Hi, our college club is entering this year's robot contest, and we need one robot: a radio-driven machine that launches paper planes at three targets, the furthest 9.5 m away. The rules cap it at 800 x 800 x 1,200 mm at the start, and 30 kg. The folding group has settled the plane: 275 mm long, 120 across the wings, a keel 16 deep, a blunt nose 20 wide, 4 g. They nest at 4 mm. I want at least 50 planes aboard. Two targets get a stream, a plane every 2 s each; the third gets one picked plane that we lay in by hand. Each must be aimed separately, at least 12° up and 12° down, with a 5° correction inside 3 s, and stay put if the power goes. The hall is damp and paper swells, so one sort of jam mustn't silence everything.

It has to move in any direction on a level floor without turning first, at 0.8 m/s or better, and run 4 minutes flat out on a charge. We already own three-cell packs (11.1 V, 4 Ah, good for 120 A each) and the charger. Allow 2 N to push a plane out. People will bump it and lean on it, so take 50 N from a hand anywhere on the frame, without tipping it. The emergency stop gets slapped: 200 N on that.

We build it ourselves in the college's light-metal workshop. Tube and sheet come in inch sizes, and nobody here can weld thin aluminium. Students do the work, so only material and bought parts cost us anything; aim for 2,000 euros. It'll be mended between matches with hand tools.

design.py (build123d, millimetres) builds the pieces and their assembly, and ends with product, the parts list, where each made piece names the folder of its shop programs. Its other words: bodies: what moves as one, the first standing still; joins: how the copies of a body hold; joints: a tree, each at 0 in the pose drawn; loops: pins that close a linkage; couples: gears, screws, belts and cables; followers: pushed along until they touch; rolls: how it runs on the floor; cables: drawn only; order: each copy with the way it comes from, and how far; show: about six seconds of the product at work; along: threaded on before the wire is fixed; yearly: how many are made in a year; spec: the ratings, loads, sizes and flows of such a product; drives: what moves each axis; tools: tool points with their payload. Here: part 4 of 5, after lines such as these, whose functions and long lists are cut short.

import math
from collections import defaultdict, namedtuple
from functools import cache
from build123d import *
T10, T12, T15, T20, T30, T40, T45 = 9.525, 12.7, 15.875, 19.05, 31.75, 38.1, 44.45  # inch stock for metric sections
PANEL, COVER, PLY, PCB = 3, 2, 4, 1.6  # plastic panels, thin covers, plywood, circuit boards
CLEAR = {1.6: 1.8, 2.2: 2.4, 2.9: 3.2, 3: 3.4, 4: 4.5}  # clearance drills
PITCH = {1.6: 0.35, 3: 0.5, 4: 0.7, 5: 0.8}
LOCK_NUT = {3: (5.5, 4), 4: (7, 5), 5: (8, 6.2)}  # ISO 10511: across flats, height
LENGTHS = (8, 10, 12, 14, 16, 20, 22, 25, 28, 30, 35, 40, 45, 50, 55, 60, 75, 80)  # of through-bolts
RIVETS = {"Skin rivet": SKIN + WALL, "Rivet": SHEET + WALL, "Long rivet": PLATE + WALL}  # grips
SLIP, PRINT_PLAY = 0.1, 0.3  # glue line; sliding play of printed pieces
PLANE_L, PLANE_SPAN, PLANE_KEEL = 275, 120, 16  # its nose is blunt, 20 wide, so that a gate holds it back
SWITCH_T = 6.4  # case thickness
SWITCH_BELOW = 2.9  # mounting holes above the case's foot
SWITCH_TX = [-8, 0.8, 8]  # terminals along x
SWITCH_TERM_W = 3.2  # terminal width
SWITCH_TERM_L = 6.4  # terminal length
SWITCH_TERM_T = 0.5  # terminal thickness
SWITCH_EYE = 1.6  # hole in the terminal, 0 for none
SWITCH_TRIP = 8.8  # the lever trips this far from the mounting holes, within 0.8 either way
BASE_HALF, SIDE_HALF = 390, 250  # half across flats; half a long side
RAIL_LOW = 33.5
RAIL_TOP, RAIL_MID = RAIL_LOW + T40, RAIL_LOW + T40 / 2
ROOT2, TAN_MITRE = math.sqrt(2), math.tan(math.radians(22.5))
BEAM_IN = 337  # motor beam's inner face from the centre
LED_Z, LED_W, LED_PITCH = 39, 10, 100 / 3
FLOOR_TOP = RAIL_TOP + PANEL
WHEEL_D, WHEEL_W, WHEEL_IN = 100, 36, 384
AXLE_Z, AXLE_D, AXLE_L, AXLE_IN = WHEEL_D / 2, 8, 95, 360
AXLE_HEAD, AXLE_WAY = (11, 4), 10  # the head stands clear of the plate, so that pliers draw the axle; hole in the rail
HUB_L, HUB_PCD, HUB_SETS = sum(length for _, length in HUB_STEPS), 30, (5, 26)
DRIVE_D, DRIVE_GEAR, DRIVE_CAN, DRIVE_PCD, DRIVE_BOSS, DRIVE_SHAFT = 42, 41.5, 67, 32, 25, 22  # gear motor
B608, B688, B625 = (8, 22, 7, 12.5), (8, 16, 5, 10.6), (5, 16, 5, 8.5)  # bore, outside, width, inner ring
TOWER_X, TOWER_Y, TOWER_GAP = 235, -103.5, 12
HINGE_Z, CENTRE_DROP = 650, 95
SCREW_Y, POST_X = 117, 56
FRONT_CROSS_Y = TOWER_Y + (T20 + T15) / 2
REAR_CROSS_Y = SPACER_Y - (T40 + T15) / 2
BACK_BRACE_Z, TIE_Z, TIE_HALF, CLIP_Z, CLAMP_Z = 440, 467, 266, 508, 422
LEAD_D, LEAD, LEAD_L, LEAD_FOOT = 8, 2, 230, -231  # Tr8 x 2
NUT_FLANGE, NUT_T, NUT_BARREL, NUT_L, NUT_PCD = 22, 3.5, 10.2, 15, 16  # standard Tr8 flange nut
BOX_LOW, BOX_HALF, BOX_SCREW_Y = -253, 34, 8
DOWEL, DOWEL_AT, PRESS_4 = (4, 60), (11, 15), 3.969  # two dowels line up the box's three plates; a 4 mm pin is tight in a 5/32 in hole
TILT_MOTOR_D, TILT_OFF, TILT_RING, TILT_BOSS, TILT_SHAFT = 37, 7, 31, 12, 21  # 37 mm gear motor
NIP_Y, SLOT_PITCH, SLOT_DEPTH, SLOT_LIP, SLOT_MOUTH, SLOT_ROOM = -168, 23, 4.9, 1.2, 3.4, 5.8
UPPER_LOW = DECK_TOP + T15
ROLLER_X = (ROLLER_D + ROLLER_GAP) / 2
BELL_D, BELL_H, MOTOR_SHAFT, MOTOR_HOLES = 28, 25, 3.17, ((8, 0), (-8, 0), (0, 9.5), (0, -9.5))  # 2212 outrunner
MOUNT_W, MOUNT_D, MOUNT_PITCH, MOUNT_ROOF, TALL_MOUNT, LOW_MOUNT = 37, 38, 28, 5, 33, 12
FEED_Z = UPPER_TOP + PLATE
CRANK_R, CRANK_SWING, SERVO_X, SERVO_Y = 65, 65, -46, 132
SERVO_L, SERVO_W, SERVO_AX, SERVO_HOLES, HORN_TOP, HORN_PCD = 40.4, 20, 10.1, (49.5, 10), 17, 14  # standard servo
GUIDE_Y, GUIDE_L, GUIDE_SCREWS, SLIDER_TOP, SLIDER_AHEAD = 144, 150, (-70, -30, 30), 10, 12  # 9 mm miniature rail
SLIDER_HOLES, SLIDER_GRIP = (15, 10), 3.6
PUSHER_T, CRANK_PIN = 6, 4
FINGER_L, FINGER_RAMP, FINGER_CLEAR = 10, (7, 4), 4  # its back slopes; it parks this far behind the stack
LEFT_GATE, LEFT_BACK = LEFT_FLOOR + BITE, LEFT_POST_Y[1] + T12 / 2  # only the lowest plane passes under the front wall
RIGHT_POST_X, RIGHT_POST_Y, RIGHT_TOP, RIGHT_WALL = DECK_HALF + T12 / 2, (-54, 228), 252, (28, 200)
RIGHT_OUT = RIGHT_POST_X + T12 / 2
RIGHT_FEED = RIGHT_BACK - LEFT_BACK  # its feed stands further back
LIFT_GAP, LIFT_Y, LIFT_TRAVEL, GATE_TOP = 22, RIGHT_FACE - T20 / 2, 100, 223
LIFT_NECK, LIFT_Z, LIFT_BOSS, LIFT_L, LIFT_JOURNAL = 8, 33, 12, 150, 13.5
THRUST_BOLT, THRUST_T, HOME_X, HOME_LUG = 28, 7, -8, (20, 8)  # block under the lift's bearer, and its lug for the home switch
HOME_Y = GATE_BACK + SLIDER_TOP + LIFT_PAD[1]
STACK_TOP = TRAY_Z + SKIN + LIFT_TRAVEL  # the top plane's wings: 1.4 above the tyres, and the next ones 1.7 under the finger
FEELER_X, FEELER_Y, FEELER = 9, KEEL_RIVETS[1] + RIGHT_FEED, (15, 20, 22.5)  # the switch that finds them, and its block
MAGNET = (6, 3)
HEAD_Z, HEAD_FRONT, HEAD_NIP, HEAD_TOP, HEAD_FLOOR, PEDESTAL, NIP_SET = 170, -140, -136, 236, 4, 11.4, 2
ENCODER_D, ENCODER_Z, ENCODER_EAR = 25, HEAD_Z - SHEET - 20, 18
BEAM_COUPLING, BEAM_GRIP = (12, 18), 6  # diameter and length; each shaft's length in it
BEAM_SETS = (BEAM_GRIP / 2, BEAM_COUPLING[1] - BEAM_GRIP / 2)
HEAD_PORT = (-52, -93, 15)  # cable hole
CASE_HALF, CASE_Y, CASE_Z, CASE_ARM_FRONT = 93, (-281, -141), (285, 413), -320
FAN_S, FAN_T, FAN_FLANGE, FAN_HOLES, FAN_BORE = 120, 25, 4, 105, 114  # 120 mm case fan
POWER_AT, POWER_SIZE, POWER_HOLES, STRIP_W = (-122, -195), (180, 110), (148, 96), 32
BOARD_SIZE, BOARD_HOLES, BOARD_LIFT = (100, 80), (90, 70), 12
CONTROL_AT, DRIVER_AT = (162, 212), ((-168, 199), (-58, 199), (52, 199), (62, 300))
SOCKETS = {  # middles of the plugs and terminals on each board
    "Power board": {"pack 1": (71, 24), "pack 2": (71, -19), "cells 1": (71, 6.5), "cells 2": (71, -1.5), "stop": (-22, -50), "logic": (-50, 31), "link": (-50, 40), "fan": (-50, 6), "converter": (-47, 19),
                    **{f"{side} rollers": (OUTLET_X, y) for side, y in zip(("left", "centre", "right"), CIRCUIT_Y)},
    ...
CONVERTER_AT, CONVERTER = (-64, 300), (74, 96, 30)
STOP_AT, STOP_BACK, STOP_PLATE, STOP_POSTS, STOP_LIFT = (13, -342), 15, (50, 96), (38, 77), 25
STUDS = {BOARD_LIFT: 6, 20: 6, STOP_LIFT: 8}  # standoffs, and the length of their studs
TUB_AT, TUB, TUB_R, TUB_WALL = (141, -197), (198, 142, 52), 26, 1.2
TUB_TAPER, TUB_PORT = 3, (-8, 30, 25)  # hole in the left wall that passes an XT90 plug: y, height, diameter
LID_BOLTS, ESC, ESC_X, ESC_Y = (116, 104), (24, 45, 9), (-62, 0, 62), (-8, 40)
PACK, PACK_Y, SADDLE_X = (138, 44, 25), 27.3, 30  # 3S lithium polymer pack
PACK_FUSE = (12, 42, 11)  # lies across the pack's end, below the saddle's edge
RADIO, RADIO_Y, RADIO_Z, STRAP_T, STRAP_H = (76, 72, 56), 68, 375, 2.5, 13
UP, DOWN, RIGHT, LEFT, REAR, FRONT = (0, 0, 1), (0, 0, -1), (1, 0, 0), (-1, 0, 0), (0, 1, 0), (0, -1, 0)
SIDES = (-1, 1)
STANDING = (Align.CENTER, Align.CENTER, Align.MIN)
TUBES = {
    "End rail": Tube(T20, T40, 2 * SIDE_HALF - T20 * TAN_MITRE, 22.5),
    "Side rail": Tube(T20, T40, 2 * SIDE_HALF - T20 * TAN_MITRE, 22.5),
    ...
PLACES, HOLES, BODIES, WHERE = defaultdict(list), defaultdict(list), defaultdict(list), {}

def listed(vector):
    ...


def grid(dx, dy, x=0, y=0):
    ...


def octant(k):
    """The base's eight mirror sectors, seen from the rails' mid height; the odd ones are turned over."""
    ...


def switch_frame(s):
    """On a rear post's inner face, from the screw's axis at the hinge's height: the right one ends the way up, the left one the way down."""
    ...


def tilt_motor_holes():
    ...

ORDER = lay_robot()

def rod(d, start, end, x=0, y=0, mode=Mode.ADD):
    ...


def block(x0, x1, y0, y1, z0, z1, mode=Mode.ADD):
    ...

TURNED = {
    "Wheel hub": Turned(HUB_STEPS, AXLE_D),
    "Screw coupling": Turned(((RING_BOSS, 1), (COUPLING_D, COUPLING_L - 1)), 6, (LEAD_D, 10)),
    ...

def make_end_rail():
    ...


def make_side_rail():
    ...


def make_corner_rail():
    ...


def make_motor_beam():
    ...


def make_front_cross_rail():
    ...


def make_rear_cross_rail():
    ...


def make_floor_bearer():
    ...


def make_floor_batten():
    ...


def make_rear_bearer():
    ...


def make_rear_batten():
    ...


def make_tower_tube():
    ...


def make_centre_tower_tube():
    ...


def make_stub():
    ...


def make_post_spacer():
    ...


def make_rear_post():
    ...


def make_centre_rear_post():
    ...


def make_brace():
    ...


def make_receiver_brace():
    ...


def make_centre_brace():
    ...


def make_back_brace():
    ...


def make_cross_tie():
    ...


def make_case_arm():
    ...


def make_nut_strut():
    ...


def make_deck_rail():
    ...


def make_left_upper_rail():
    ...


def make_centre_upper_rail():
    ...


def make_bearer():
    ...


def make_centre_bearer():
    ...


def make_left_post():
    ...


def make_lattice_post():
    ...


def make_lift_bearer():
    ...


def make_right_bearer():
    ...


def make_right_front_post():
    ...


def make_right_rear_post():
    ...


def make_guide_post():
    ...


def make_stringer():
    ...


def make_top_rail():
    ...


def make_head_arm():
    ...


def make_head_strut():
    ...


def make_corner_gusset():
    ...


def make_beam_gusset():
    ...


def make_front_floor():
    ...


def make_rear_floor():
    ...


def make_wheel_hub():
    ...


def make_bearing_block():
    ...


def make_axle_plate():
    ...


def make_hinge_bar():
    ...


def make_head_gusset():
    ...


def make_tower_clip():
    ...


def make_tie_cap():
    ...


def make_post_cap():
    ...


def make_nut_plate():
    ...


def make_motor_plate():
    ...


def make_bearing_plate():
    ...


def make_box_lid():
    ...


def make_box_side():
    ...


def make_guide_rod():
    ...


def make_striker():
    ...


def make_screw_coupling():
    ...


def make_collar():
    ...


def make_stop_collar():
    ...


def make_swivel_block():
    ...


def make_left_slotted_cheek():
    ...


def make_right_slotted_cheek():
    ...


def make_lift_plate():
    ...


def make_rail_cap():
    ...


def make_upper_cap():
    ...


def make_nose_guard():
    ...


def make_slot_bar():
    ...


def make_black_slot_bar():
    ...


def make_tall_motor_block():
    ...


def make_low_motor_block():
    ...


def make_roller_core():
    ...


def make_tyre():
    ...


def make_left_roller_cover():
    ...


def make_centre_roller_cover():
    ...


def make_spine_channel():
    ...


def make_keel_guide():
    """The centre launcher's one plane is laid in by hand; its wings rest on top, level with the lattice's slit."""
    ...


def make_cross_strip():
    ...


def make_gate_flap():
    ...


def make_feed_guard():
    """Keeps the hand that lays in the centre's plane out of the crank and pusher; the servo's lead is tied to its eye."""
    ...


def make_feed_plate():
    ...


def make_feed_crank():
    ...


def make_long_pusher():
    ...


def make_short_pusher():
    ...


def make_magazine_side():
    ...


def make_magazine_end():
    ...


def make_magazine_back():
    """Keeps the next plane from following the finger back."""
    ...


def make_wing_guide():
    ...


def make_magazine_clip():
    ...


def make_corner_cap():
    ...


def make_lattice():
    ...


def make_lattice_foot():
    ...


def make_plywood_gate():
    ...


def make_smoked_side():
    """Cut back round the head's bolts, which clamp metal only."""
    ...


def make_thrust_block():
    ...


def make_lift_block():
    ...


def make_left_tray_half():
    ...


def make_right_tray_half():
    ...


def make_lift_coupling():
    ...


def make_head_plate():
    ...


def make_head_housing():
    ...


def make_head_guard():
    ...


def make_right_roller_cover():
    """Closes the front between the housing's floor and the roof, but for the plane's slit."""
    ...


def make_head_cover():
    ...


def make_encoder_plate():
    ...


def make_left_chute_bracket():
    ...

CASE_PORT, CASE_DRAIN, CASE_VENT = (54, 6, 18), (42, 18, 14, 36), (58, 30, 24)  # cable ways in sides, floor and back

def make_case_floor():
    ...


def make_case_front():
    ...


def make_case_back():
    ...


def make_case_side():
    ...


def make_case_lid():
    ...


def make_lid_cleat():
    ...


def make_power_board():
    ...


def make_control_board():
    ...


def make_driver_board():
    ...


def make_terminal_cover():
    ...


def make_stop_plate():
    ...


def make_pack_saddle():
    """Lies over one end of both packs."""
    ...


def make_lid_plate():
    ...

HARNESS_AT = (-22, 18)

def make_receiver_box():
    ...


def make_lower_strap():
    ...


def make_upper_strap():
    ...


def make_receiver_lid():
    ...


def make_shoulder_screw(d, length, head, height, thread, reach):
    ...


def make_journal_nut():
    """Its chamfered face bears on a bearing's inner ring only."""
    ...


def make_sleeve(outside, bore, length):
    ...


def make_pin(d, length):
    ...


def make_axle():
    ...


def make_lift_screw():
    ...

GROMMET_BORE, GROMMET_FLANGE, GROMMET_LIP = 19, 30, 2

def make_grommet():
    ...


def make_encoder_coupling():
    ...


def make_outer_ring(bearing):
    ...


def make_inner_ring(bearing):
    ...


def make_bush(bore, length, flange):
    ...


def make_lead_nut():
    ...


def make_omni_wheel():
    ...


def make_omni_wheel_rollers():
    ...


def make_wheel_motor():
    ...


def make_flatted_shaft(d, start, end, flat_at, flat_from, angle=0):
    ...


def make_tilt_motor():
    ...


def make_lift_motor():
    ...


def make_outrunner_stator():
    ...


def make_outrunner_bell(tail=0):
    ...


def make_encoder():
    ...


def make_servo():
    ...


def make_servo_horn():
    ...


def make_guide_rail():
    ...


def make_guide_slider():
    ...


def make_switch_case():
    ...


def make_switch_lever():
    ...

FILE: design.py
def make_switch_terminals():
    with BuildPart() as tabs:
        with Locations(*[(x, -SWITCH_BELOW - SWITCH_TERM_L / 2, SWITCH_T / 2) for x in SWITCH_TX]):
            Box(SWITCH_TERM_T, SWITCH_TERM_L, SWITCH_TERM_W)
        if SWITCH_EYE:
            with Locations(*[Location((x, -SWITCH_BELOW - SWITCH_TERM_L + 2.2, SWITCH_T / 2), (0, 90, 0)) for x in SWITCH_TX]):
                Cylinder(SWITCH_EYE / 2, 2, mode=Mode.SUBTRACT)
    return tabs.part


FAN_DUCT, FAN_HUB, FAN_BLADES = 108, 38, 11


def make_fan_frame():
    with BuildPart() as part:
        with BuildSketch(Plane.XY.offset(-FAN_FLANGE), Plane.XY.offset(-FAN_T)):
            Circle(FAN_S / 2 - 1)
            for s in SIDES:
                SlotCenterToCenter(FAN_HOLES * ROOT2 - 8, 21, s * 45)  # corner ears
            with GridLocations(FAN_HOLES, FAN_HOLES, 2, 2):
                Circle(2.15, mode=Mode.SUBTRACT)
        extrude(amount=FAN_FLANGE)
        rod(FAN_BORE, -FAN_T, 0)
        rod(FAN_DUCT, -FAN_T, 0, mode=Mode.SUBTRACT)
        rod(FAN_HUB, -FAN_T, 3 - FAN_T)
        with Locations((0, 0, 1.5 - FAN_T)):
            with PolarLocations(36, 4, 45):
                Box(38, 4, 3)  # struts
    return part.part


def make_fan_ring():
    with BuildPart() as part:
        rod(FAN_BORE - 0.6, 0, 8)
        rod(FAN_BORE - 15, 0, 8, mode=Mode.SUBTRACT)
        fillet(part.edges().group_by(Axis.Z)[-1], 2)
    return part.part


def make_fan_rotor():
    with BuildPart() as blade:
        for r, lean, sweep_back in ((FAN_HUB / 2 - 2, 62, 0), (35, 48, 3), (FAN_DUCT / 2 - 6, 38, 11)):
            chord = (0, math.cos(math.radians(lean)), math.sin(math.radians(lean)))
            with BuildSketch(Plane((r, sweep_back, -11), chord, RIGHT)):
                Rectangle(16 / chord[2], 1.2)
        loft()
    with BuildPart() as part:
        rod(FAN_HUB, 3.3 - FAN_T, 0)
        fillet(part.edges().group_by(Axis.Z)[-1], 2)
        with PolarLocations(0, FAN_BLADES):
            add(blade.part)
    return part.part


def make_finned_module(wide, long, high, ears=0):
    with BuildPart() as part:
        block(-wide / 2, wide / 2, -long / 2, long / 2, 0, high)
        with Locations((0, 0, high)):
            with GridLocations(wide / 6, 0, 5, 1):
                Box(wide / 14, long, high / 3, mode=Mode.SUBTRACT)
        if ears:
            block(-wide / 2 - 2 * ears, wide / 2 + 2 * ears, -10, 10, 0, 2)
            for s in SIDES:
                rod(CLEAR[3], 0, 2, s * (wide / 2 + ears), 0, Mode.SUBTRACT)
    return part.part


def make_brick(wide, long, high):
    with BuildPart() as part:
        Box(wide, long, high, align=STANDING)
        fillet(part.edges().filter_by(Axis.X), 2)
    return part.part


def make_stop_button():
    with BuildPart() as part:
        rod(29.5, 0, 9)
        fillet(part.edges().group_by(Axis.Z)[-1], 1.2)
        rod(22, -13, 0)
        block(-5, 5, -9, 9, -38, -13)  # contact block
        rod(18.3, 0, 9, mode=Mode.SUBTRACT)
    return part.part


def make_stop_button_head():
    with BuildPart() as part:
        rod(40, 20, 28)
        fillet(part.edges().group_by(Axis.Z)[-1], 4)
        rod(33, 13, 20)
        rod(18, 4.5, 13)
        rod(20, 27.4, 28, mode=Mode.SUBTRACT)
    return part.part


def make_stop_button_nut():
    with BuildPart() as part:
        rod(29, -6, 0)
        Cylinder(11, 12, mode=Mode.SUBTRACT)
        with PolarLocations(14.5, 12):
            Cylinder(1.4, 12, mode=Mode.SUBTRACT)
    return part.part


def make_tub():
    wide, deep, high = TUB
    with BuildPart() as part:
        for inset, foot, mode in ((0, 0, Mode.ADD), (TUB_WALL, TUB_WALL, Mode.SUBTRACT)):
            for z, less in ((foot, 2 * TUB_TAPER + inset), (high, TUB_TAPER + inset)):
                with BuildSketch(Plane.XY.offset(z)):
                    RectangleRounded(wide - 2 * less, deep - 2 * less, TUB_R - less)
            loft(mode=mode)
        with BuildSketch(Plane.XY.offset(high - 3)):
            RectangleRounded(wide, deep, TUB_R)
            RectangleRounded(wide - 7.4, deep - 7.4, TUB_R - 3.7, mode=Mode.SUBTRACT)
        extrude(amount=3)
        with Locations(Plane.YZ.offset(-wide / 2) * Pos(*TUB_PORT[:2])):
            Cylinder(TUB_PORT[2] / 2, 20, mode=Mode.SUBTRACT)
        for s in SIDES:
            rod(CLEAR[3], 0, TUB_WALL, s * SADDLE_X, 0, Mode.SUBTRACT)
    return part.part


def make_tub_lid():
    wide, deep, _ = TUB
    with BuildPart() as part:
        with BuildSketch(Plane.XY.offset(-4.6)):
            RectangleRounded(wide + 2.6, deep + 2.6, TUB_R + 1.3)
        extrude(amount=4.6 + TUB_WALL)
        for foot, top, grown in ((-3.05, 0, 0.1), (-4.6, 0, -0.4)):  # groove for the rim, and the bead that snaps under it
            with BuildSketch(Plane.XY.offset(foot)):
                RectangleRounded(wide + 2 * grown, deep + 2 * grown, TUB_R + grown)
            extrude(amount=top - foot, mode=Mode.SUBTRACT)
        for x, y in grid(*LID_BOLTS):
            rod(CLEAR[3], 0, TUB_WALL, x, y, Mode.SUBTRACT)
    return part.part


def make_led_strip(count):
    with BuildPart() as part:
        block(-count * LED_PITCH / 2 + 3, count * LED_PITCH / 2 - 3, -LED_W / 2, LED_W / 2, 0, 0.6)
        with GridLocations(LED_PITCH, 0, count, 1):
            Box(5, 5, 2.2, align=STANDING)
    return part.part


def made(material, finish, *names, folder=None):
    return {name: {"folder": (folder or name).lower().replace(" ", "_"), "material": material, "finish": finish} for name in names}


def bought(name, finish, material, grams, threads=()):
    return {"bought": name, "finish": finish, "material": material, "grams": grams, "threads": list(threads)}


def thread(d, spots, start, end, male=False, pitch=None):
    return [{"male": male, "d": d, "pitch": pitch or PITCH[d], "from": [x, y, start], "to": [x, y, end]} for x, y in spots]


def standard(prefix, name):
    """Every size of a standard part that the layout uses."""
    return {piece: {"bought": name + piece.removeprefix(prefix), "finish": "zinc steel"} for piece in PLACES if piece.startswith(prefix + " ") and piece[-1].isdigit()}


def standoff(length, material, finish, grams):
    name = f"male-female hexagon standoff M3 x {length} + {STUDS[length]}, 5.5 across flats, {material}"
    return bought(name, finish, material.split()[-1], grams, thread(3, AXIS, 0, -STUDS[length], True) + thread(3, AXIS, length, length - 6))


AXIS = [(0, 0)]
SWITCH = "subminiature microswitch with lever, 20 x 10, 5 A, solder"
WHEEL_MOTOR = "planetary gear motor 42 mm, 27:1, 12 V 66 W, 200 rpm, 1.5 N m, encoder"
TILT_MOTOR = "spur gear motor 37 mm, 20:1, 12 V 8 W, 300 rpm, 0.12 N m, encoder"
LIFT_MOTOR = "micro gear motor N20, 150:1, 12 V 1.5 W, 210 rpm, 0.04 N m, encoder"
OUTRUNNER = "brushless outrunner motor 2212, 920 KV, 12 V 150 W, shaft 3.17 with a flat"
SERVO = "hobby servo standard 55 g, metal gears, 5 V 1.5 A, 1 N m, with aluminium disc horn"
OMNI = "double omni wheel 100 mm, 18 rubber rollers, 20 kg"
TILT_SET = f"lead screw Tr8 x 2, rolled from cold-drawn C45, cut to {LEAD_L}, with brass flange nut"  # greased; stainless would bend under a hand on the deck's tail
LIFT_SET = f"lead screw Tr8 x 2, {LIFT_L} long, one end machined to 5 h6 and M5, with brass flange nut"
GUIDE = f"profile rail and carriage miniature 9, {GUIDE_L} long"
FAN = "axial fan 120 x 120 x 25 with light ring, 12 V 3.6 W"
STOP = "low mushroom emergency stop switch, 22 mm hole, latching, 1 NC, 3 A"
ENCODER = "incremental rotary encoder 25 mm, 100 pulses, 5 V, ball bearings, 12000 rpm"
DOOR_HINGE = "acrylic butt hinge 25 x 33, clear, for solvent cement"

PIECES = {
    **made("aluminium 6063-T6", "aluminium", *TUBES, "Box side", "Spine channel", "Left slotted cheek", "Right slotted cheek", "Slot bar"),
    **made("aluminium 6063-T6", "black anodised", "Black slot bar"),
    **made("aluminium 6061-T6", "aluminium", *TURNED, "Hinge bar", "Swivel block", "Bearing block", "Nut plate", "Motor plate", "Bearing plate", "Box lid", "Striker"),
    **made("aluminium 5052-H32", "aluminium", "Corner gusset", "Beam gusset", "Axle plate", "Head gusset", "Lift plate", "Cross strip", "Feed plate", "Feed crank", "Magazine side", "Magazine end", "Magazine back", "Left tray half", "Right tray half", "Head plate", "Chute wing"),
    **made("aluminium 5052-H32", "#e8c21c paint", "Stop plate"),
    **made("stainless steel 304", "steel", "Guide rod"),
    **made("ABS", "#1d1e20 plastic", "Front floor", "Rear floor", "Head cover", "Lid plate"),
    **made("ABS", "#4a4f58 plastic", "Receiver lid", "Crest panel"),
    **made("ABS", "#8fbf7f plastic", "Terminal cover"),
    **made("ABS", "#7d3d8c plastic", "Encoder plate"),
    **made("acrylic", "clear", "Case floor", "Case front", "Case back", "Case side", "Case lid", "Lid cleat"),
    **made("acrylic", "#585e76 plastic", "Smoked side", "Smoked back", "Hinge strip"),  # tinted, and lets light through
    **made("PET", "clear", "Gate flap"),
    **made("plywood", "beech", "Plywood gate"),
    **made("rubber NBR", "#1f5fc4 rubber", "Blue tyre", folder="Tyre"),
    **made("rubber NBR", "#d8dade rubber", "Pale tyre", folder="Tyre"),
    **made("rubber NBR", "black rubber", "Black tyre", folder="Tyre"),
    **made("PETG", "#1d1e20 plastic", "Tower clip", "Post cap", "Upper cap", "Corner cap", "Low motor block", "Lattice", "Lattice foot", "Keel guide", "Long pusher", "Short pusher", "Receiver box", "Pack saddle", "Tie cap",
           "Feed guard", "Magazine clip", "Switch block", "Stack guide", "Left roller cover", "Centre roller cover", "Right roller cover"),
    **made("PETG", "#b4b7bb plastic", "Lift block", "Thrust block", "Wing guide"),
    **made("PETG", "#34383e plastic", "Head guard", "Right chute bracket", "Left chute bracket"),
    **made("PETG", "#c23a34 plastic", "Rail cap", "Tall motor block", "Lower strap", "Upper strap"),
    **made("PETG", "#8a3596 plastic", "Head housing", "Crest post"),
    **made("PETG", "#1f5fc4 plastic", "Cross rail cap"),
    **made("PETG", "#a8322c plastic", "Red guard", folder="Corner guard"),
    **made("PETG", "#1d1e20 plastic", "Black guard", folder="Corner guard"),
    **made("PETG", "#b0308e plastic", "Magenta nose guard", folder="Nose guard"),
    **made("PETG", "#26282f plastic", "Black nose guard", folder="Nose guard"),
    **made("FR4", "green", "Control board", "Driver board"),
    **made("FR4", "black", "Power board"),
    **standard("Screw", "ISO7380"),
    **standard("Cap screw", "ISO4762"),
    **standard("Set screw", "ISO4026"),
    **standard("Lock nut", "ISO10511"),
    **standard("Tapping screw", "TAPPING"),
    **{f"Standoff M3x{n}": standoff(n, *(("nickel-plated brass", "nickel", 5) if n == STOP_LIFT else ("nylon PA6", "white plastic", n / 30))) for n in STUDS},
    **{piece: {**bought(f"pop rivet 3.2 x {8 if grip > 3.5 else 6}, ISO 15977, aluminium, set in {grip:.1f}", "aluminium", "aluminium AlMg3.5", 0.35), "set": True} for piece, grip in RIVETS.items()},
    **{f"Pan screw M{d}x{n}": bought(f"long pan head machine screw M{d} x {n}, DIN 7985", "zinc steel", "steel 4.8", round(d * d * (n + 6) / 200, 1), thread(d, AXIS, 0, -n, True))
       for d in LOCK_NUT for n in LENGTHS if f"Pan screw M{d}x{n}" in PLACES},
    "Nut M3": {"bought": "ISO4032 M3"},
    "Axle": bought(f"headed pivot pin {AXLE_D} h6 x {AXLE_L}, ground, head {AXLE_HEAD[0]} x {AXLE_HEAD[1]}", "blackened steel", "steel C45", 40),
    "Box dowel": {"bought": f"ISO2338 {DOWEL[0]}x{DOWEL[1]}"},
    "Door magnet": {"bought": f"MAGNET {MAGNET[0]}x{MAGNET[1]}"},
    "Door hinge": bought(DOOR_HINGE, "clear", "acrylic", 1.8),
    "Door hinge leaf": bought(DOOR_HINGE, "clear", "acrylic", 1.3),
    "Grommet": {**bought(f"rubber grommet for a {TUB_PORT[2]} mm hole, {TUB_PORT[2]} x {GROMMET_BORE}, slit", "black rubber", "rubber", 2.4), "flexible": True},
    "Encoder coupling": bought("flexible slit coupling 12 x 18, bores 3.2 and 4, 20000 rpm, 0.3 mm offset", "aluminium", "aluminium 7075", 4.5,
                               [{"male": False, "d": 3, "pitch": PITCH[3], "from": [0, -BEAM_COUPLING[0] / 2, z], "to": [0, -2, z]} for z in BEAM_SETS]),
    "Crank pin": {"bought": f"ISO2338 {CRANK_PIN}x8"},
    **{f"Bearing {n}{ring}": {"bought": f"BEARING {n}"} for n in (608, 625, 688) for ring in ("", " inner")},
    "Hinge pin": bought("shoulder screw 6 x 12, M5, ISO 7379, 12.9", "steel", "alloy steel 12.9", 6.4, thread(5, AXIS, 0, -9.5, True)),
    "Swivel pin": bought("shoulder screw 5 x 6, M4, 12.9", "steel", "alloy steel 12.9", 3.4, thread(4, AXIS, 0, -8, True)),
    "Hinge bush": bought("flanged plain bush 6 x 8 x 10, flange 12, plastic", "dark grey plastic", "filled pa6 with solid lubricant", 0.4),
    "Rod bush": bought("flanged plain bush 8 x 10 x 7.5, flange 15, plastic", "dark grey plastic", "filled pa6 with solid lubricant", 0.5),
    "Tower sleeve": bought("aluminium spacer M4 x 12, 8 across", "aluminium", "aluminium", 1.2),
    "Lid spacer": bought("spacer sleeve M3 x 5, 7 across, nylon", "black plastic", "PA6", 0.2),
    "Omni wheel": bought(OMNI, "#4b4e55 plastic", "PA6", 170, thread(4, grid(HUB_PCD / ROOT2, HUB_PCD / ROOT2), -WHEEL_W / 2, 10 - WHEEL_W / 2)),
    "Omni wheel rollers": bought(OMNI, "black rubber", "rubber NR on steel pins", 60),
    "Wheel motor": bought(WHEEL_MOTOR, "zinc steel", "steel and zinc", 645, thread(4, grid(DRIVE_PCD / ROOT2, DRIVE_PCD / ROOT2), 0, -8)),
    "Wheel motor shaft": bought(WHEEL_MOTOR, "steel", "steel C45", 12),
    "Tilt motor": bought(TILT_MOTOR, "zinc steel", "steel", 165, thread(3, tilt_motor_holes(), 0, -5)),
    "Tilt motor shaft": bought(TILT_MOTOR, "steel", "steel", 7),
    "Lift motor": bought(LIFT_MOTOR, "zinc steel", "steel and brass", 11, thread(1.6, [(-4.5, 0), (4.5, 0)], 0, 2.2)),
    "Lift motor shaft": bought(LIFT_MOTOR, "steel", "steel", 1),
    "Tilt screw": bought(TILT_SET, "steel", "steel C45", 72, thread(LEAD_D, AXIS, 0, LEAD_L, True, LEAD)),
    "Tilt nut": bought(TILT_SET, "brass", "brass", 14, thread(LEAD_D, AXIS, -NUT_T - 1.5, NUT_L - NUT_T - 1.5, False, LEAD)),
    "Lift screw": bought(LIFT_SET, "steel", "stainless steel 304", 49, thread(LEAD_D, AXIS, 0, LIFT_L, True, LEAD) + thread(B625[0], AXIS, -LIFT_JOURNAL, 0.5 - B625[2], True)),
    "Lift nut": bought(LIFT_SET, "brass", "brass", 14, thread(LEAD_D, AXIS, -NUT_T - 1.5, NUT_L - NUT_T - 1.5, False, LEAD)),
    "Outrunner stator": bought(OUTRUNNER, "copper", "copper on silicon steel", 30, thread(3, MOTOR_HOLES, 0, 4)),
    "Outrunner bell": bought(OUTRUNNER, "steel", "aluminium and steel", 23),
    "Through-shaft bell": bought(OUTRUNNER, "steel", "aluminium and steel", 24),
    "Encoder": bought(ENCODER, "black plastic", "PBT and aluminium", 33, thread(3, [(0, -9), (0, 9)], 0, -5)),
    "Encoder shaft": bought(ENCODER, "steel", "stainless steel", 1.3),
    "Servo": bought(SERVO, "black plastic", "pa6, glass-filled", 54),
    "Servo horn": bought(SERVO, "black anodised", "aluminium", 4, thread(3, [(s * HORN_PCD / 2, 0) for s in SIDES], HORN_TOP, HORN_TOP - 3)),
    "Guide rail": bought(GUIDE, "steel", "hardened steel", 57),
    "Guide slider": bought(GUIDE, "steel", "hardened steel", 16, thread(3, grid(*SLIDER_HOLES), SLIDER_TOP, SLIDER_TOP - 3)),
    "Switch case": bought(SWITCH, "black plastic", "pbt", 1.3),
    "Switch lever": bought(SWITCH, "stainless steel", "stainless steel 301", 0.15),
    "Switch terminals": bought(SWITCH, "silver-plated", "brass", 0.28),
    "Fan frame": bought(FAN, "black plastic", "pbt, glass-filled", 85),
    "Fan ring": bought(FAN, "#c9cfdd plastic", "PC", 15),
    "Fan rotor": bought(FAN, "#8d9096 plastic", "PC on a steel ring magnet", 55),
    "Brushless controller": bought("brushless speed controller 30 A, 2 to 4 cells", "#b9772c plastic", "circuit board and aluminium in a sleeve", 28),
    "Converter": bought("step-down converter 12 V to 5 V 10 A, aluminium case", "aluminium", "aluminium", 260),
    "Receiver": bought("radio receiver 2.4 GHz, serial output, 5 V 0.1 A", "black plastic", "ABS", 15),
    "Battery pack": bought("lithium polymer battery pack 3S, 11.1 V, 4 Ah, 30 C", "#2c3350 plastic", "lithium cells in a sleeve", 330),
    "Pack fuse": bought("bolt-down fuse MIDI 100 A, 32 V, 41 x 12, with cable lugs in a heat-shrink sleeve", "black plastic", "copper and PA6", 18),
    "Stop button": bought(STOP, "black plastic", "pa6", 28, thread(22, AXIS, -13, -0.5, True, 1.5)),
    "Stop button head": bought(STOP, "#c0392b plastic", "pa6", 14),
    "Stop button nut": bought("fixing ring M22 x 1.5 for a push button", "grey plastic", "pa6", 4, thread(22, AXIS, -6, 0, False, 1.5)),
    "Tub": bought("food tub 198 x 142 x 52", "clear", "PP", 58),  # tub and lid are sold without holes, and drilled by hand
    "Tub lid": bought("snap lid for a food tub 198 x 142", "clear", "PP", 32),
    "Long LED strip": bought("LED strip 5 V, 30 a metre, 15 lamps, self-adhesive", "#2a2a26 plastic", "flexible circuit", 12),
    "Short LED strip": bought("LED strip 5 V, 30 a metre, 6 lamps, self-adhesive", "#2a2a26 plastic", "flexible circuit", 5),
}

BOARD_TOP, LOOM_Z = FLOOR_TOP + BOARD_LIFT + PCB, 128  # the loom passes over the boards' parts
OVER_RAILS, UNDER_FLOOR, BEHIND_POSTS = RAIL_TOP + T15 + 5, RAIL_LOW + 10, SCREW_Y + T20 / 2 + 7
CABLES = []
PACK_WIRE, FEED_WIRE, MOTOR_WIRE = 5, 3.6, 2.6  # silicone wire of 6, 2.5 and 1 mm2
TAIL_LOOP = ((64, 140), (62, 220), (46, 244), (30, 220), (26, 182), (14, 168), (2, 182))  # behind the post, under the hinge


def lead(d, colour, *points):
    """A point is (x, y, z) on the frame, or (x, y, z, body)."""
    CABLES.append({"d": d, "finish": colour + " rubber", "through": [[p[3] if len(p) > 3 else "frame", listed(p[:3])] for p in points]})


def shifted(point, by, times=1):
    return (*(p + times * v for p, v in zip(point, by)), *point[3:])


def pair(d, *points, start=(0, 2.5, 0), end=(0, 2.5, 0)):
    """Red and black side by side; start and end are the red one's offsets at the two ends."""
    beside = (0.45 * d, 0.35 * d, 0.35 * d)
    for s, colour in ((1, "#b3201c"), (-1, "black")):
        lead(d, colour, shifted(points[0], start, s), *(shifted(p, beside, s) for p in points[1:-1]), shifted(points[-1], end, s))


def trio(d, *points):
    """A roller motor's three wires, bundled side by side."""
    for by in ((1, -1, 0), (0, 1, -1), (-1, 0, 1)):
        lead(d, "black", *(shifted(p, by, 0.42 * d) for p in points))


def plug(board, at, name, rise=5):
    x, y = SOCKETS[board][name]
    return at[0] + x, at[1] + y, BOARD_TOP + rise


def land(source, socket, z=LOOM_Z):
    """From a point of the loom over the boards, and down into a socket."""
    gap = Vector(source[0] - socket[0], source[1] - socket[1])
    near = gap.normalized() * min(20, gap.length / 2)
    return source, (socket[0] + near.X, socket[1] + near.Y, z), (socket[0] + near.X / 6, socket[1] + near.Y / 6, z - 12), socket


def leave(socket, target, z=LOOM_Z):
    return land(target, socket, z)[::-1]


def power(name):
    return plug("Power board", POWER_AT, name)


def control(name):
    return plug("Control board", CONTROL_AT, name)


def driver(k, name):
    return plug("Driver board", DRIVER_AT[k], name)


def rearward(x, z=OVER_RAILS):
    return (x, FRONT_CROSS_Y, z), (x, REAR_CROSS_Y, z)


def wire_supplies():
    port = (TUB_AT[0] - TUB[0] / 2 + 4, TUB_AT[1] + TUB_PORT[0], FLOOR_TOP + TUB_PORT[1])
    for k, s in enumerate((1, -1)):
        pack, (x, y, z) = (TUB_AT[0] - PACK[0] / 2, TUB_AT[1] + s * PACK_Y, FLOOR_TOP + TUB_WALL + PACK_FUSE[2] + 3), power(f"pack {k + 1}")
        hole = shifted(port, (0, 3.6, -2), s)
        # Red starts at the fuse, black at the cells; the balance lead runs beside them
        pair(PACK_WIRE, shifted(pack, (-3, 0, -1.5)), (pack[0] - 9, pack[1], pack[2] + 3.5), shifted(hole, (7, 0, -2)), shifted(hole, (-8, 0, 0)), (x + 58, y, z + 3), (x + 30, y, z), (x, y, z), start=(-3, 3, -1.5), end=(0, -5.4, 0))
        hole, (x, y, z) = shifted(port, (0, 4.8, 5), s), power(f"cells {k + 1}")
        lead(3, "#d9d4c4", shifted(pack, (0, -10, 0), s), (pack[0] - 6, pack[1] - 11 * s, pack[2] + 2), (pack[0] - 7.5, pack[1] - 13 * s, FLOOR_TOP + 25 + 5 * s),
             shifted(hole, (7, 0, -2)), shifted(hole, (-8, 0, 0)), (x + 58, y, z + 3), (x + 30, y, z), (x, y, z))
    onward = ((), ((-84, 146, 122),), ((-80, 140, 116), (30, 144, 122)), ((-76, 136, 126), (60, 140, 132), (110, 200, 138)))
    for k, more in enumerate(onward):
        x = 10 * k - 144
        *run, last = *rearward(x), (x + 4, 112, 102), *more
        pair(FEED_WIRE, *leave(power(f"driver {k + 1}"), (x, -122, 112), 122), *run, *land(last, driver(k, "supply")), start=(2.5, 0, 0))
    x, y = CONVERTER_AT[0], CONVERTER_AT[1] - CONVERTER[1] / 2
    pair(MOTOR_WIRE, *leave(power("converter"), (-104, -122, 116), 132), *rearward(-104), (-108, 120, 108), (-113, 180, 134), (x - 32, y - 22, 124), (x - 20, y - 10, 100), (x - 18, y, 90), start=(2.5, 0, 0), end=(3, 0, 0))
    pair(MOTOR_WIRE, (x + 18, y, 90), (x + 22, y - 10, 100), (x + 56, y - 10, 124), *land((140, 254, 132), control("converter")), start=(3, 0, 0))
    pair(1.6, *leave(power("logic"), (-154, -138, 122), 122), (-148, -122, 114), *rearward(-148, OVER_RAILS + 14), (-146, 112, 112), (-60, 136, 110), *land((130, 140, 114), control("logic")), start=(-1.25, 0, 0), end=(-1.25, 0, 0))
    lead(3, "grey", *leave(power("link"), (-152, -128, 116), 118), *rearward(-150, OVER_RAILS + 6), (-144, 112, 118), (-60, 138, 116), *land((120, 146, 124), control("link")))
    x, y = STOP_AT[0] - 5, STOP_AT[1] + STOP_BACK
    pair(1.6, (x, y, 82), (x - 14, y - 6, 82), (-30, -350, 79), (-70, -356, 79), (-110, -310, 80), *land((-128, -274, 94), power("stop"), 116), start=(0, 5, 0), end=(-1.25, 0, 0))
    for k in range(len(DRIVER_AT)):
        start, end = control(f"bus {k + 1}"), driver(k, "bus")
        lead(3, "#d9d4c4", *leave(start, ((start[0] + end[0]) / 2, (start[1] + end[1]) / 2 + 14, 140), 130)[:-1], *land(((start[0] + end[0]) / 2, (start[1] + end[1]) / 2 + 14, 140), end, 130))


def wire_wheels():
    cap = (BEAM_IN - DRIVE_GEAR - DRIVE_CAN - 12) / ROOT2
    for k, (sx, sy) in enumerate(((-1, 1), (-1, -1), (1, -1), (1, 1))):
        for turn, name in ((1, "motor 1"), (-1, "encoder 1")):
            x, y = sx * (cap + 5 * turn), sy * (cap - 5 * turn)
            run = [(x, y, AXLE_Z), (x - sx * 12, y - sy * 12, AXLE_Z - 3)]
            run += [(x - sx * 20, 122, AXLE_Z - 3), (x - sx * 22, 114, 66)] if sy > 0 else [*rearward(x - sx * 44, UNDER_FLOOR), (x - sx * 46, 108, 62)]
            run += [(run[-1][0], 118, 90)]
            run += land((run[-1][0], 138, 108), driver(k, name), LOOM_Z + 4)
            if turn > 0:
                pair(MOTOR_WIRE, *run, start=(0, 0, 8))
            else:
                lead(3, "grey", *run)


def beside_door(dy):
    """From the right magazine's roof down its left rear post, clear of the door."""
    x, y = TOWER_X - RIGHT_OUT - 3, RIGHT_POST_Y[1] + dy
    return [(x + across, y + back, HINGE_Z + z) for across, back, z in ((30, -6, RIGHT_TOP + 16), (2, 0, RIGHT_TOP + 8), (0, 0, RIGHT_TOP - 20), (0, 0, 60), (-2, 14, 26), (0, 14, -12), (32, 6, -44))]


def tail_loop(x, hinge_z):
    """Hangs free behind a rear post, and is tied to it at its last point: the deck's tail draws it out as the nose dips."""
    return [(x, BEHIND_POSTS + back, hinge_z - down) for back, down in TAIL_LOOP]


def wire_tower(k, side, x, hinge_z):
    carriage, deck, y, foot = f"{side} carriage", f"{side} deck", SCREW_Y - TILT_OFF, hinge_z + BOX_LOW - 63
    loop = ((x + 6, y + 6, foot - 30, carriage), (x + 14, y + 52, foot - 46), (x + 24, y + 72, foot - 20), (x + 34, y + 52, foot - 8), (x + 40, y + 32, foot - 50))
    pair(1.6, (x, y, foot - 4, carriage), *loop, *land((x + 42, 146, 140), driver(k, "motor 2")), start=(11, 0, 0))
    lead(2.4, "grey", (x, y + 8, foot, carriage), *(shifted(p, (-5, 3, 0)) for p in loop), *land((x + 36, 150, 144), driver(k, "encoder 2")))
    for s in SIDES:
        tab = (Pos(x, SCREW_Y, hinge_z) * switch_frame(s) * Pos(SWITCH_TX[2], 2 - SWITCH_BELOW - SWITCH_TERM_L, SWITCH_T / 2)).position
        post = x + s * (POST_X - 4)
        socket = shifted(driver(k, "limits"), (0, 2, 0), s)
        lead(2.4, "black", tuple(tab), (tab.X, tab.Y + 8, tab.Z), (post, BEHIND_POSTS + 4, tab.Z - 20), (post, BEHIND_POSTS + 2, 186), *land((post, BEHIND_POSTS + 6, 150), socket))
    end = SERVO_Y + SERVO_AX
    if side == "right":
        top, end = hinge_z + RIGHT_TOP + 22, end + RIGHT_FEED
        run = [(x - SERVO_X, end, top), (x - SERVO_X, end + 30, top), *beside_door(5)]
    else:
        top = hinge_z + FEED_Z - 22
        run = [(x + SERVO_X, end, top), (x + SERVO_X, end + 16, top - 4), (x - 48, end + 28, hinge_z - 30)]
    post = x - POST_X - 4
    lead(2.4, "#c8571e", *((*p, deck) for p in run), *tail_loop(post, hinge_z), (post, BEHIND_POSTS, 200), *land((post, BEHIND_POSTS + 6, 150), control(f"{side} servo"), LOOM_Z + 12))


def wire_case():
    middle, low, top = sum(CASE_Y) / 2, CASE_Z[0], CASE_Z[0] + PANEL + ESC[2]
    mid_z, units = sum(CASE_Z) / 2, [(x, middle + y) for x in ESC_X for y in ESC_Y]
    rises = (((-64, -176, 160), (-46, -182, low - 50), (-68, -176, low - 32), (-108, -160, low - 20)), ((-40, -170, 160), (-12, -176, low - 80), (0, -178, low - 44)),
             ((10, -150, 126), (33, -168, 160), (42, -182, low - 50), (68, -176, low - 32), (108, -160, low - 20)))
    for (side, *_), rise in zip(STATIONS, rises):
        pair(FEED_WIRE, *leave(power(f"{side} rollers"), rise[0], 130), *rise[1:], start=(3.6, 0, 0))
    for k, (x, y) in enumerate(units):
        splice, at = rises[k // 2][-1], (CASE_DRAIN[0] * (-1 if k < 3 else 1), middle + CASE_DRAIN[1] + 9 * (k % 3 - 1) + 3)
        pair(FEED_WIRE, splice, ((splice[0] + 2 * at[0]) / 3, (splice[1] + at[1]) / 2, low - 28), (*at, low - 16), (*at, top + 4), ((at[0] + x) / 2, (at[1] + y) / 2, top + 20), (x, y, top), end=(0, 6, 0))
    for s, name, fed in ((-1, "left case", units[:3]), (1, "right case", units[3:])):
        for n, (x, y) in enumerate(fed):
            turn = 2.1 * n + s
            port = (CASE_HALF - PANEL / 2, middle + CASE_PORT[0] + 4 * math.cos(turn), mid_z + CASE_PORT[1] + 4 * math.sin(turn))
            fan_out = (3 * math.cos(turn), 3 * math.sin(turn), 5 * n + 7 * s)
            drop = [shifted(p, fan_out) for p in ((128, -152, 338), (146, -150, 305), (104, -142, 262))]
            loom = [shifted(p, (1.8 * n - 1.8, 0, s)) for p in ((76, -134, 186), (40, -132, 138), (31, -114, 106), *rearward(31), (34, 120, 104))]
            lead(1.6, "#17563f", (x, y + 12, top), (x + 4, y + 12, top + 24), shifted(port, (-18, 0, 0)), port, *drop, *loom, *land((70, 146, 124), shifted(control(name), (4 * (n - 1), 0, 0))))
    drain = (-CASE_DRAIN[0], middle + CASE_DRAIN[1] - 14)
    pair(1.2, (-44, CASE_Y[0] + PANEL + FAN_T, mid_z - 36), (-44, -236, mid_z - 36), (*drain, top + 6), (*drain, low - 14), (-70, -200, 220), *land((-140, -204, 150), power("fan")), start=(0, 0, 1), end=(-1.25, 0, 0))
    for k, ((x, y), (side, tower, hinge_z)) in enumerate(zip(units, [station for station in STATIONS for _ in SIDES])):
        s, roller, deck = -1 if k < 3 else 1, SIDES[k % 2], f"{side} deck"
        vent = (s * CASE_VENT[0] + 5 * math.cos(2.1 * k), CASE_Y[1], mid_z + CASE_VENT[1] + 5 * math.sin(2.1 * k))
        run = [(x, y - 14, top), (x, y - 12, top + 30), shifted(vent, (0, -20, -6)), shifted(vent, (0, 6, 2))]
        if side == "centre":
            run += [(s * 38, TOWER_Y, 430), (s * 33, TOWER_Y, hinge_z - 66)]
        else:
            run += [(s * 86, TOWER_Y - 2, 426), (s * 126, TOWER_Y - 2, TIE_Z + 3 * roller), (s * 186, TOWER_Y + 10, TIE_Z + 6 + 3 * roller), (tower - s * 20 + 3 * roller, TOWER_Y + 17, 520)]
        if side == "right":
            hole = (tower + HEAD_PORT[0] + 3 * roller, HEAD_PORT[1] - 1.5, hinge_z + HEAD_Z)
            stator = (tower + roller * ROLLER_X - 8, HEAD_NIP + 10, hinge_z + HEAD_Z + PEDESTAL + 2)
            run += [*(shifted(p, (3 * roller, 0, 0)) for p in head_drop(0)), *((*p, deck) for p in (shifted(hole, (0, 0, -14)), shifted(hole, (0, 0, 4)), shifted(stator, (-8, 20, 4)), stator))]
        else:
            at, base = tower + roller * ROLLER_X, hinge_z + UPPER_LOW + (TALL_MOUNT if side == "left" else LOW_MOUNT) + 2
            if side == "left":
                run += [(tower + roller * 22, TOWER_Y + 17, hinge_z - 70), (tower + roller * 33, TOWER_Y - 2, hinge_z - 50)]
            run += [(at + roller * 4, TOWER_Y - 26, hinge_z - 34, deck), (at, NIP_Y + 30, hinge_z + 8, deck), (at, NIP_Y + 30, base - 8, deck), (at, NIP_Y + 21, base + 1, deck), (at, NIP_Y + 12.5, base, deck)]
        trio(MOTOR_WIRE, *run)


def head_drop(y):
    """Up the left side of the right launcher, with a bight at the hinge."""
    return (190, y - 84, 570), (152, y - 88, 596), (144, y - 90, HINGE_Z, "right deck"), (138, y - 92, HINGE_Z + 70, "right deck")


def wire_head():
    deck, z = "right deck", HINGE_Z + HEAD_Z

    def down(x):
        return (x, -80, 500), (x, -82, 200), (x, -50, 112), (x, REAR_CROSS_Y, OVER_RAILS + 2), (x, 112, 104)

    encoder = (TOWER_X - ROLLER_X, HEAD_NIP, HINGE_Z + ENCODER_Z - COVER - 25)
    bight = (encoder, shifted(encoder, (-6, 0, -14)), (166, -130, 726), (150, -122, 700), (146, -104, 672))
    lead(4, "black", *((*p, deck) for p in bight), *head_drop(-5)[2::-1], *down(203), *land((204, 150, 126), control("encoder")))
    hole, motor = (TOWER_X + HEAD_PORT[0], HEAD_PORT[1] + 4.4, z), (TOWER_X - 3, LIFT_Y - 4, z + 26)
    run = (motor, shifted(motor, (-5, -12, -1)), shifted(hole, (12, 0, 20)), shifted(hole, (0, 0, 4)), shifted(hole, (0, 0, -10)), (150, -86, z - 44))
    split = (130, 262, 136)
    lead(3.6, "black", *((*p, deck) for p in run), *head_drop(5)[::-1], *down(209), (196, 160, 138), split)
    pair(1.4, *land(split, driver(3, "motor 2")), start=(0, 0, 0.8))
    lead(2.2, "grey", *land(split, driver(3, "encoder 2")))
    sockets, eye = [shifted(driver(3, "limits"), (0, 2, 0), s) for s in SIDES], SWITCH_BELOW + SWITCH_TERM_L - 2
    home = (TOWER_X + HOME_X + SWITCH_TX[0], HOME_Y - SWITCH_T / 2, HINGE_Z + LIFT_Z - SWITCH_TRIP - eye)
    run = (home, shifted(home, (-8, 0, -3)), shifted(home, (-10, -4, -34)))
    slack = ((212, -2, HINGE_Z - 62), (213, -14, HINGE_Z - 108), (215, -64, HINGE_Z - 118))
    lead(2.4, "black", *((*p, deck) for p in run), *slack, *down(214), (190, 164, 144), *land((110, 262, 142), sockets[0]))
    feeler = (TOWER_X + FEELER_X + SWITCH_T / 2, FEELER_Y - SWITCH_TX[2], HINGE_Z + STACK_TOP + SWITCH_TRIP + eye)
    run = (feeler, shifted(feeler, (0, -8, 4)), shifted(feeler, (-4, -8, 18)), shifted(feeler, (-30, 20, 22)), *beside_door(-5))
    post = TOWER_X - POST_X
    slack = (*tail_loop(post, HINGE_Z), (post, BEHIND_POSTS, 200), (post - 6, BEHIND_POSTS + 14, 154))
    lead(2.4, "black", *((*p, deck) for p in run), *slack, *land((104, 258, 146), sockets[1]))

def wire_trim():
    x, y = TOWER_X + POST_X + T20 / 2 + T15 + STRAP_T + SLIP + RADIO[0] / 2, RADIO_Y
    mouth = (x + HARNESS_AT[0], y + HARNESS_AT[1], RADIO_Z)
    end = (222, 128, 116)
    lead(14, "black", shifted(mouth, (0, 0, 2)), shifted(mouth, (-2, 0, -40)), (318, 76, 220), (312, 60, 136), (284, 40, 100), (238, 44, 100), (224, 86, 106), end)
    lead(3, "black", (x - 3, y + 8, RADIO_Z + 9), shifted(mouth, (5, -3, 13)), mouth)
    lead(3, "black", *land(end, control("receiver")))
    post, half = TOWER_X + POST_X, T20 / 2 + 1.2
    for hx, hy, z in ((333, 86, 335), (318, 76, 220), (312, 60, 136)):  # ties round harness and post
        loop = [(post - half, SCREW_Y - half), (post - half, SCREW_Y + half), (post + half, SCREW_Y + half), (hx + 8, hy + 3), (hx + 4, hy - 7.5), (hx - 5, hy - 7), (post - half, SCREW_Y - half)]
        lead(2, "black", *((u, v, z) for u, v in loop))
    for k, colour in enumerate(("#d2691e", "#d9d4c4", "grey")):
        socket, run = shifted(control("lamps"), (2.5 * k - 2.5, 0, 0)), 40 + 3 * k  # taped flat over the side rail
        lead(1.4, colour, *leave(socket, (256, 190, 124 + 2 * k)), (330, 120 + 3 * k, 104), (352, run + 10, 98), (380, run, 78),
             (BASE_HALF - 1.5, run, RAIL_TOP + 3), (BASE_HALF + 2.2, run, RAIL_TOP - 1), (BASE_HALF + 1.4, run, 56), (BASE_HALF + 0.6, run, LED_Z + 3 * k - 3))
    for k in range(7):  # from strip to strip round every corner but one
        sector = octant(k) * Pos(BASE_HALF, SIDE_HALF, (LED_Z - RAIL_MID) * (-1) ** k)
        lead(1.6, "black", *(tuple((sector * Pos(u, v, 0)).position) for u, v in ((1.2, -12), (1.4, 0.6), (-7.6, 9.4))))
    for s in SIDES:  # cords to lift the tub's lid by
        x, z, half = TUB_AT[0] + s * LID_BOLTS[0] / 2, FLOOR_TOP + TUB[2] + TUB_WALL + 5 + COVER + 2, LID_BOLTS[1] / 2
        lead(3.6, "black", *((x - s * bow, TUB_AT[1] + y, z) for bow, y in ((4, -half), (24, -half / 2), (30, 0), (24, half / 2), (4, half))))


STATIONS = (("left", -TOWER_X, HINGE_Z), ("centre", 0, HINGE_Z - CENTRE_DROP), ("right", TOWER_X, HINGE_Z))
wire_supplies()
wire_wheels()
for number, station in enumerate(STATIONS):
    wire_tower(number, *station)
wire_case()
wire_head()
wire_trim()

FEED_STROKE = math.ceil(LEFT_BACK + FINGER_CLEAR - PLANE_L - NIP_Y)  # the least that brings a plane's nose to the nip
LAUNCHERS = ("left", "centre", "right")
ROLLERS = [f"{side} roller {k}" for side in LAUNCHERS for k in (1, 2)]


def spin(turns):
    """Both rollers of a pair run toward the front at the nip."""
    return {name: (-360 if name.endswith("1") else 360) * turns for name in ROLLERS}


if __name__ == "__main__":
    def copies(piece, shape):
        return [place * shape for place in PLACES[piece]]

    assembly = Compound(children=[
        *copies("Side rail", make_side_rail()),  # Side rail
        *copies("End rail", make_end_rail()),  # End rail
        *copies("Corner rail", make_corner_rail()),  # Corner rail
        *copies("Corner gusset", make_corner_gusset()),  # Corner gusset
        *copies("Motor beam", make_motor_beam()),  # Motor beam
        *copies("Wheel motor", make_wheel_motor()),  # Wheel motor
        *copies("Wheel motor shaft", make_flatted_shaft(AXLE_D - 0.02, -8, DRIVE_SHAFT, AXLE_D / 2 - 1, 6)),  # Wheel motor shaft
        *copies("Omni wheel", make_omni_wheel()),  # Omni wheel
        *copies("Omni wheel rollers", make_omni_wheel_rollers()),  # Omni wheel rollers
        *copies("Wheel hub", make_wheel_hub()),  # Wheel hub
        *copies("Bearing block", make_bearing_block()),  # Bearing block
        *copies("Bearing 608", make_outer_ring(B608)),  # Bearing 608
        *copies("Bearing 608 inner", make_inner_ring(B608)),  # Bearing 608 inner
        *copies("Axle plate", make_axle_plate()),  # Axle plate
        *copies("Axle", make_axle()),  # Axle
        *copies("Beam gusset", make_beam_gusset()),  # Beam gusset
        *copies("Front cross rail", make_front_cross_rail()),  # Front cross rail
        *copies("Rear cross rail", make_rear_cross_rail()),  # Rear cross rail
        *copies("Tower tube", make_tower_tube()),  # Tower tube
        *copies("Stub", make_stub()),  # Stub
        *copies("Hinge bar", make_hinge_bar()),  # Hinge bar
        *copies("Head gusset", make_head_gusset()),  # Head gusset
        *copies("Tower clip", make_tower_clip()),  # Tower clip
        *copies("Back brace", make_back_brace()),  # Back brace
        *copies("Tower sleeve", make_sleeve(8, 4.3, TOWER_GAP)),  # Tower sleeve
        *copies("Post spacer", make_post_spacer()),  # Post spacer
        *copies("Rear post", make_rear_post()),  # Rear post
        *copies("Switch case", make_switch_case()),  # Switch case
        *copies("Switch terminals", make_switch_terminals()),  # Switch terminals
        *copies("Switch lever", make_switch_lever()),  # Switch lever
        *copies("Centre tower tube", make_centre_tower_tube()),  # Centre tower tube
        *copies("Centre rear post", make_centre_rear_post()),  # Centre rear post
        *copies("Motor plate", make_motor_plate()),  # Motor plate
        *copies("Rod bush", make_bush(8, 7.5, 15)),  # Rod bush
        *copies("Tilt motor", make_tilt_motor()),  # Tilt motor
        *copies("Tilt motor shaft", make_flatted_shaft(5.98, -6, TILT_SHAFT, 2.5, 9, -90)),  # Tilt motor shaft
        *copies("Screw coupling", make_screw_coupling()),  # Screw coupling
        *copies("Bearing plate", make_bearing_plate()),  # Bearing plate
        *copies("Bearing 688", make_outer_ring(B688)),  # Bearing 688
        *copies("Bearing 688 inner", make_inner_ring(B688)),  # Bearing 688 inner
        *copies("Box side", make_box_side()),  # Box side
        *copies("Box lid", make_box_lid()),  # Box lid
        *copies("Box dowel", make_pin(*DOWEL)),  # Box dowel
        *copies("Striker", make_striker()),  # Striker
        *copies("Tilt screw", make_pin(LEAD_D, LEAD_L)),  # Tilt screw
        *copies("Nut plate", make_nut_plate()),  # Nut plate
        *copies("Tilt nut", make_lead_nut()),  # Tilt nut
        *copies("Nut strut", make_nut_strut()),  # Nut strut
        *copies("Guide rod", make_guide_rod()),  # Guide rod
        *copies("Collar", make_collar()),  # Collar
        *copies("Stop collar", make_stop_collar()),  # Stop collar
        *copies("Swivel block", make_swivel_block()),  # Swivel block
        *copies("Post cap", make_post_cap()),  # Post cap
        *copies("Brace", make_brace()),  # Brace
        *copies("Centre brace", make_centre_brace()),  # Centre brace
        *copies("Receiver brace", make_receiver_brace()),  # Receiver brace
        *copies("Cross tie", make_cross_tie()),  # Cross tie
        *copies("Tie cap", make_tie_cap()),  # Tie cap
        *copies("Floor bearer", make_floor_bearer()),  # Floor bearer
        *copies("Front floor", make_front_floor()),  # Front floor
        *copies("Rear floor", make_rear_floor()),  # Rear floor
        *copies("Floor batten", make_floor_batten()),  # Floor batten
        *copies("Rear bearer", make_rear_bearer()),  # Rear bearer
        *copies("Rear batten", make_rear_batten()),  # Rear batten
        *copies("Tub", make_tub()),  # Tub
        *copies("Grommet", make_grommet()),  # Grommet
        *copies("Power board", make_power_board()),  # Power board
        *copies("Terminal cover", make_terminal_cover()),  # Terminal cover
        *copies("Control board", make_control_board()),  # Control board
        *copies("Driver board", make_driver_board()),  # Driver board
        *copies("Converter", make_finned_module(*CONVERTER, ears=6)),  # Converter
        *copies("Stop plate", make_stop_plate()),  # Stop plate
        *copies("Stop button", make_stop_button()),  # Stop button
        *copies("Stop button head", make_stop_button_head()),  # Stop button head
        *copies("Stop button nut", make_stop_button_nut()),  # Stop button nut
        *copies("Battery pack", make_brick(*PACK)),  # Battery pack
        *copies("Pack fuse", make_brick(*PACK_FUSE)),  # Pack fuse
        *copies("Pack saddle", make_pack_saddle()),  # Pack saddle
        *copies("Tub lid", make_tub_lid()),  # Tub lid
        *copies("Lid spacer", make_sleeve(7, 3.4, 5)),  # Lid spacer
        *copies("Lid plate", make_lid_plate()),  # Lid plate
        *copies("Case arm", make_case_arm()),  # Case arm
        *copies("Case floor", make_case_floor()),  # Case floor
        *copies("Brushless controller", make_finned_module(*ESC)),  # Brushless controller
        *copies("Case front", make_case_front()),  # Case front
        *copies("Fan frame", make_fan_frame()),  # Fan frame
        *copies("Fan ring", make_fan_ring()),  # Fan ring
        *copies("Fan rotor", make_fan_rotor()),  # Fan rotor
        *copies("Case back", make_case_back()),  # Case back
        *copies("Case side", make_case_side()),  # Case side
        *copies("Lid cleat", make_lid_cleat()),  # Lid cleat
        *copies("Case lid", make_case_lid()),  # Case lid
        *copies("Receiver box", make_receiver_box()),  # Receiver box
        *copies("Receiver", make_brick(26, 46, 14)),  # Receiver
        *copies("Lower strap", make_lower_strap()),  # Lower strap
        *copies("Upper strap", make_upper_strap()),  # Upper strap
        *copies("Receiver lid", make_receiver_lid()),  # Receiver lid
        *copies("Deck rail", make_deck_rail()),  # Deck rail
        *copies("Hinge bush", make_bush(6, 10, 12)),  # Hinge bush
        *copies("Lift plate", make_lift_plate()),  # Lift plate
        *copies("Left slotted cheek", make_left_slotted_cheek()),  # Left slotted cheek
        *copies("Rail cap", make_rail_cap()),  # Rail cap
        *copies("Right slotted cheek", make_right_slotted_cheek()),  # Right slotted cheek
        *copies("Black nose guard", make_nose_guard()),  # Black nose guard
        *copies("Centre bearer", make_centre_bearer()),  # Centre bearer
        *copies("Lattice foot", make_lattice_foot()),  # Lattice foot
        *copies("Black slot bar", make_black_slot_bar()),  # Black slot bar
        *copies("Low motor block", make_low_motor_block()),  # Low motor block
        *copies("Outrunner stator", make_outrunner_stator()),  # Outrunner stator
        *copies("Outrunner bell", make_outrunner_bell()),  # Outrunner bell
        *copies("Roller core", make_roller_core()),  # Roller core
        *copies("Blue tyre", make_tyre()),  # Blue tyre
        *copies("Centre upper rail", make_centre_upper_rail()),  # Centre upper rail
        *copies("Upper cap", make_upper_cap()),  # Upper cap
        *copies("Feed plate", make_feed_plate()),  # Feed plate
        *copies("Guide rail", make_guide_rail()),  # Guide rail
        *copies("Guide slider", make_guide_slider()),  # Guide slider
        *copies("Short pusher", make_short_pusher()),  # Short pusher
        *copies("Servo", make_servo()),  # Servo
        *copies("Servo horn", make_servo_horn()),  # Servo horn
        *copies("Feed crank", make_feed_crank()),  # Feed crank
        *copies("Crank pin", make_pin(CRANK_PIN, 8)),  # Crank pin
        *copies("Cross strip", make_cross_strip()),  # Cross strip
        *copies("Keel guide", make_keel_guide()),  # Keel guide
        *copies("Feed guard", make_feed_guard()),  # Feed guard
        *copies("Centre roller cover", make_centre_roller_cover()),  # Centre roller cover
        *copies("Left roller cover", make_left_roller_cover()),  # Left roller cover
        *copies("Gate flap", make_gate_flap()),  # Gate flap
        *copies("Lattice post", make_lattice_post()),  # Lattice post
        *copies("Lattice", make_lattice()),  # Lattice
        *copies("Hinge pin", make_shoulder_screw(6, 12, 10, 4.5, 5, 9.5)),  # Hinge pin
        *copies("Swivel pin", make_shoulder_screw(5, 6, 9, 4, 4, 8)),  # Swivel pin
        *copies("Bearer", make_bearer()),  # Bearer
        *copies("Slot bar", make_slot_bar()),  # Slot bar
        *copies("Tall motor block", make_tall_motor_block()),  # Tall motor block
        *copies("Pale tyre", make_tyre()),  # Pale tyre
        *copies("Left upper rail", make_left_upper_rail()),  # Left upper rail
        *copies("Long pusher", make_long_pusher()),  # Long pusher
        *copies("Spine channel", make_spine_channel()),  # Spine channel
        *copies("Magazine side", make_magazine_side()),  # Magazine side
        *copies("Left post", make_left_post()),  # Left post
        *copies("Magazine end", make_magazine_end()),  # Magazine end
        *copies("Magazine back", make_magazine_back()),  # Magazine back
        *copies("Wing guide", make_wing_guide()),  # Wing guide
        *copies("Magazine clip", make_magazine_clip()),  # Magazine clip
        *copies("Corner cap", make_corner_cap()),  # Corner cap
        *copies("Magenta nose guard", make_nose_guard()),  # Magenta nose guard
        *copies("Lift bearer", make_lift_bearer()),  # Lift bearer
        *copies("Right bearer", make_right_bearer()),  # Right bearer
        *copies("Guide post", make_guide_post()),  # Guide post
        *copies("Plywood gate", make_plywood_gate()),  # Plywood gate
        *copies("Right front post", make_right_front_post()),  # Right front post
        *copies("Right rear post", make_right_rear_post()),  # Right rear post
        *copies("Stringer", make_stringer()),  # Stringer
        *copies("Thrust block", make_thrust_block()),  # Thrust block
        *copies("Bearing 625", make_outer_ring(B625)),  # Bearing 625
        *copies("Bearing 625 inner", make_inner_ring(B625)),  # Bearing 625 inner
        *copies("Lock nut M5", make_journal_nut()),  # Lock nut M5
        *copies("Lift block", make_lift_block()),  # Lift block
        *copies("Lift nut", make_lead_nut()),  # Lift nut
        *copies("Left tray half", make_left_tray_half()),  # Left tray half
        *copies("Right tray half", make_right_tray_half()),  # Right tray half
        *copies("Lift screw", make_lift_screw()),  # Lift screw
        *copies("Lift coupling", make_lift_coupling()),  # Lift coupling
        *copies("Head plate", make_head_plate()),  # Head plate
        *copies("Head arm", make_head_arm()),  # Head arm
        *copies("Lift motor", make_lift_motor()),  # Lift motor
        *copies("Lift motor shaft", make_flatted_shaft(2.98, 4, -10, 1, -2, -90)),  # Lift motor shaft
        *copies("Head housing", make_head_housing()),  # Head housing
        *copies("Through-shaft bell", make_outrunner_bell(tail=20)),  # Through-shaft bell
        *copies("Black tyre", make_tyre()),  # Black tyre
        *copies("Encoder coupling", make_encoder_coupling()),  # Encoder coupling
        *copies("Encoder plate", make_encoder_plate()),  # Encoder plate
        *copies("Encoder", make_encoder()),  # Encoder
        *copies("Encoder shaft", make_flatted_shaft(3.98, -5, 9, 1.5, 3, -90)),  # Encoder shaft
        *copies("Head guard", make_head_guard()),  # Head guard
        *copies("Right roller cover", make_right_roller_cover()),  # Right roller cover
        *copies("Head cover", make_head_cover()),  # Head cover
        *copies("Smoked side", make_smoked_side()),  # Smoked side
        *copies("Head strut", make_head_strut()),  # Head strut
        *copies("Top rail", make_top_rail()),  # Top rail
        *copies("Left chute bracket", make_left_chute_bracket()),  # Left chute bracket
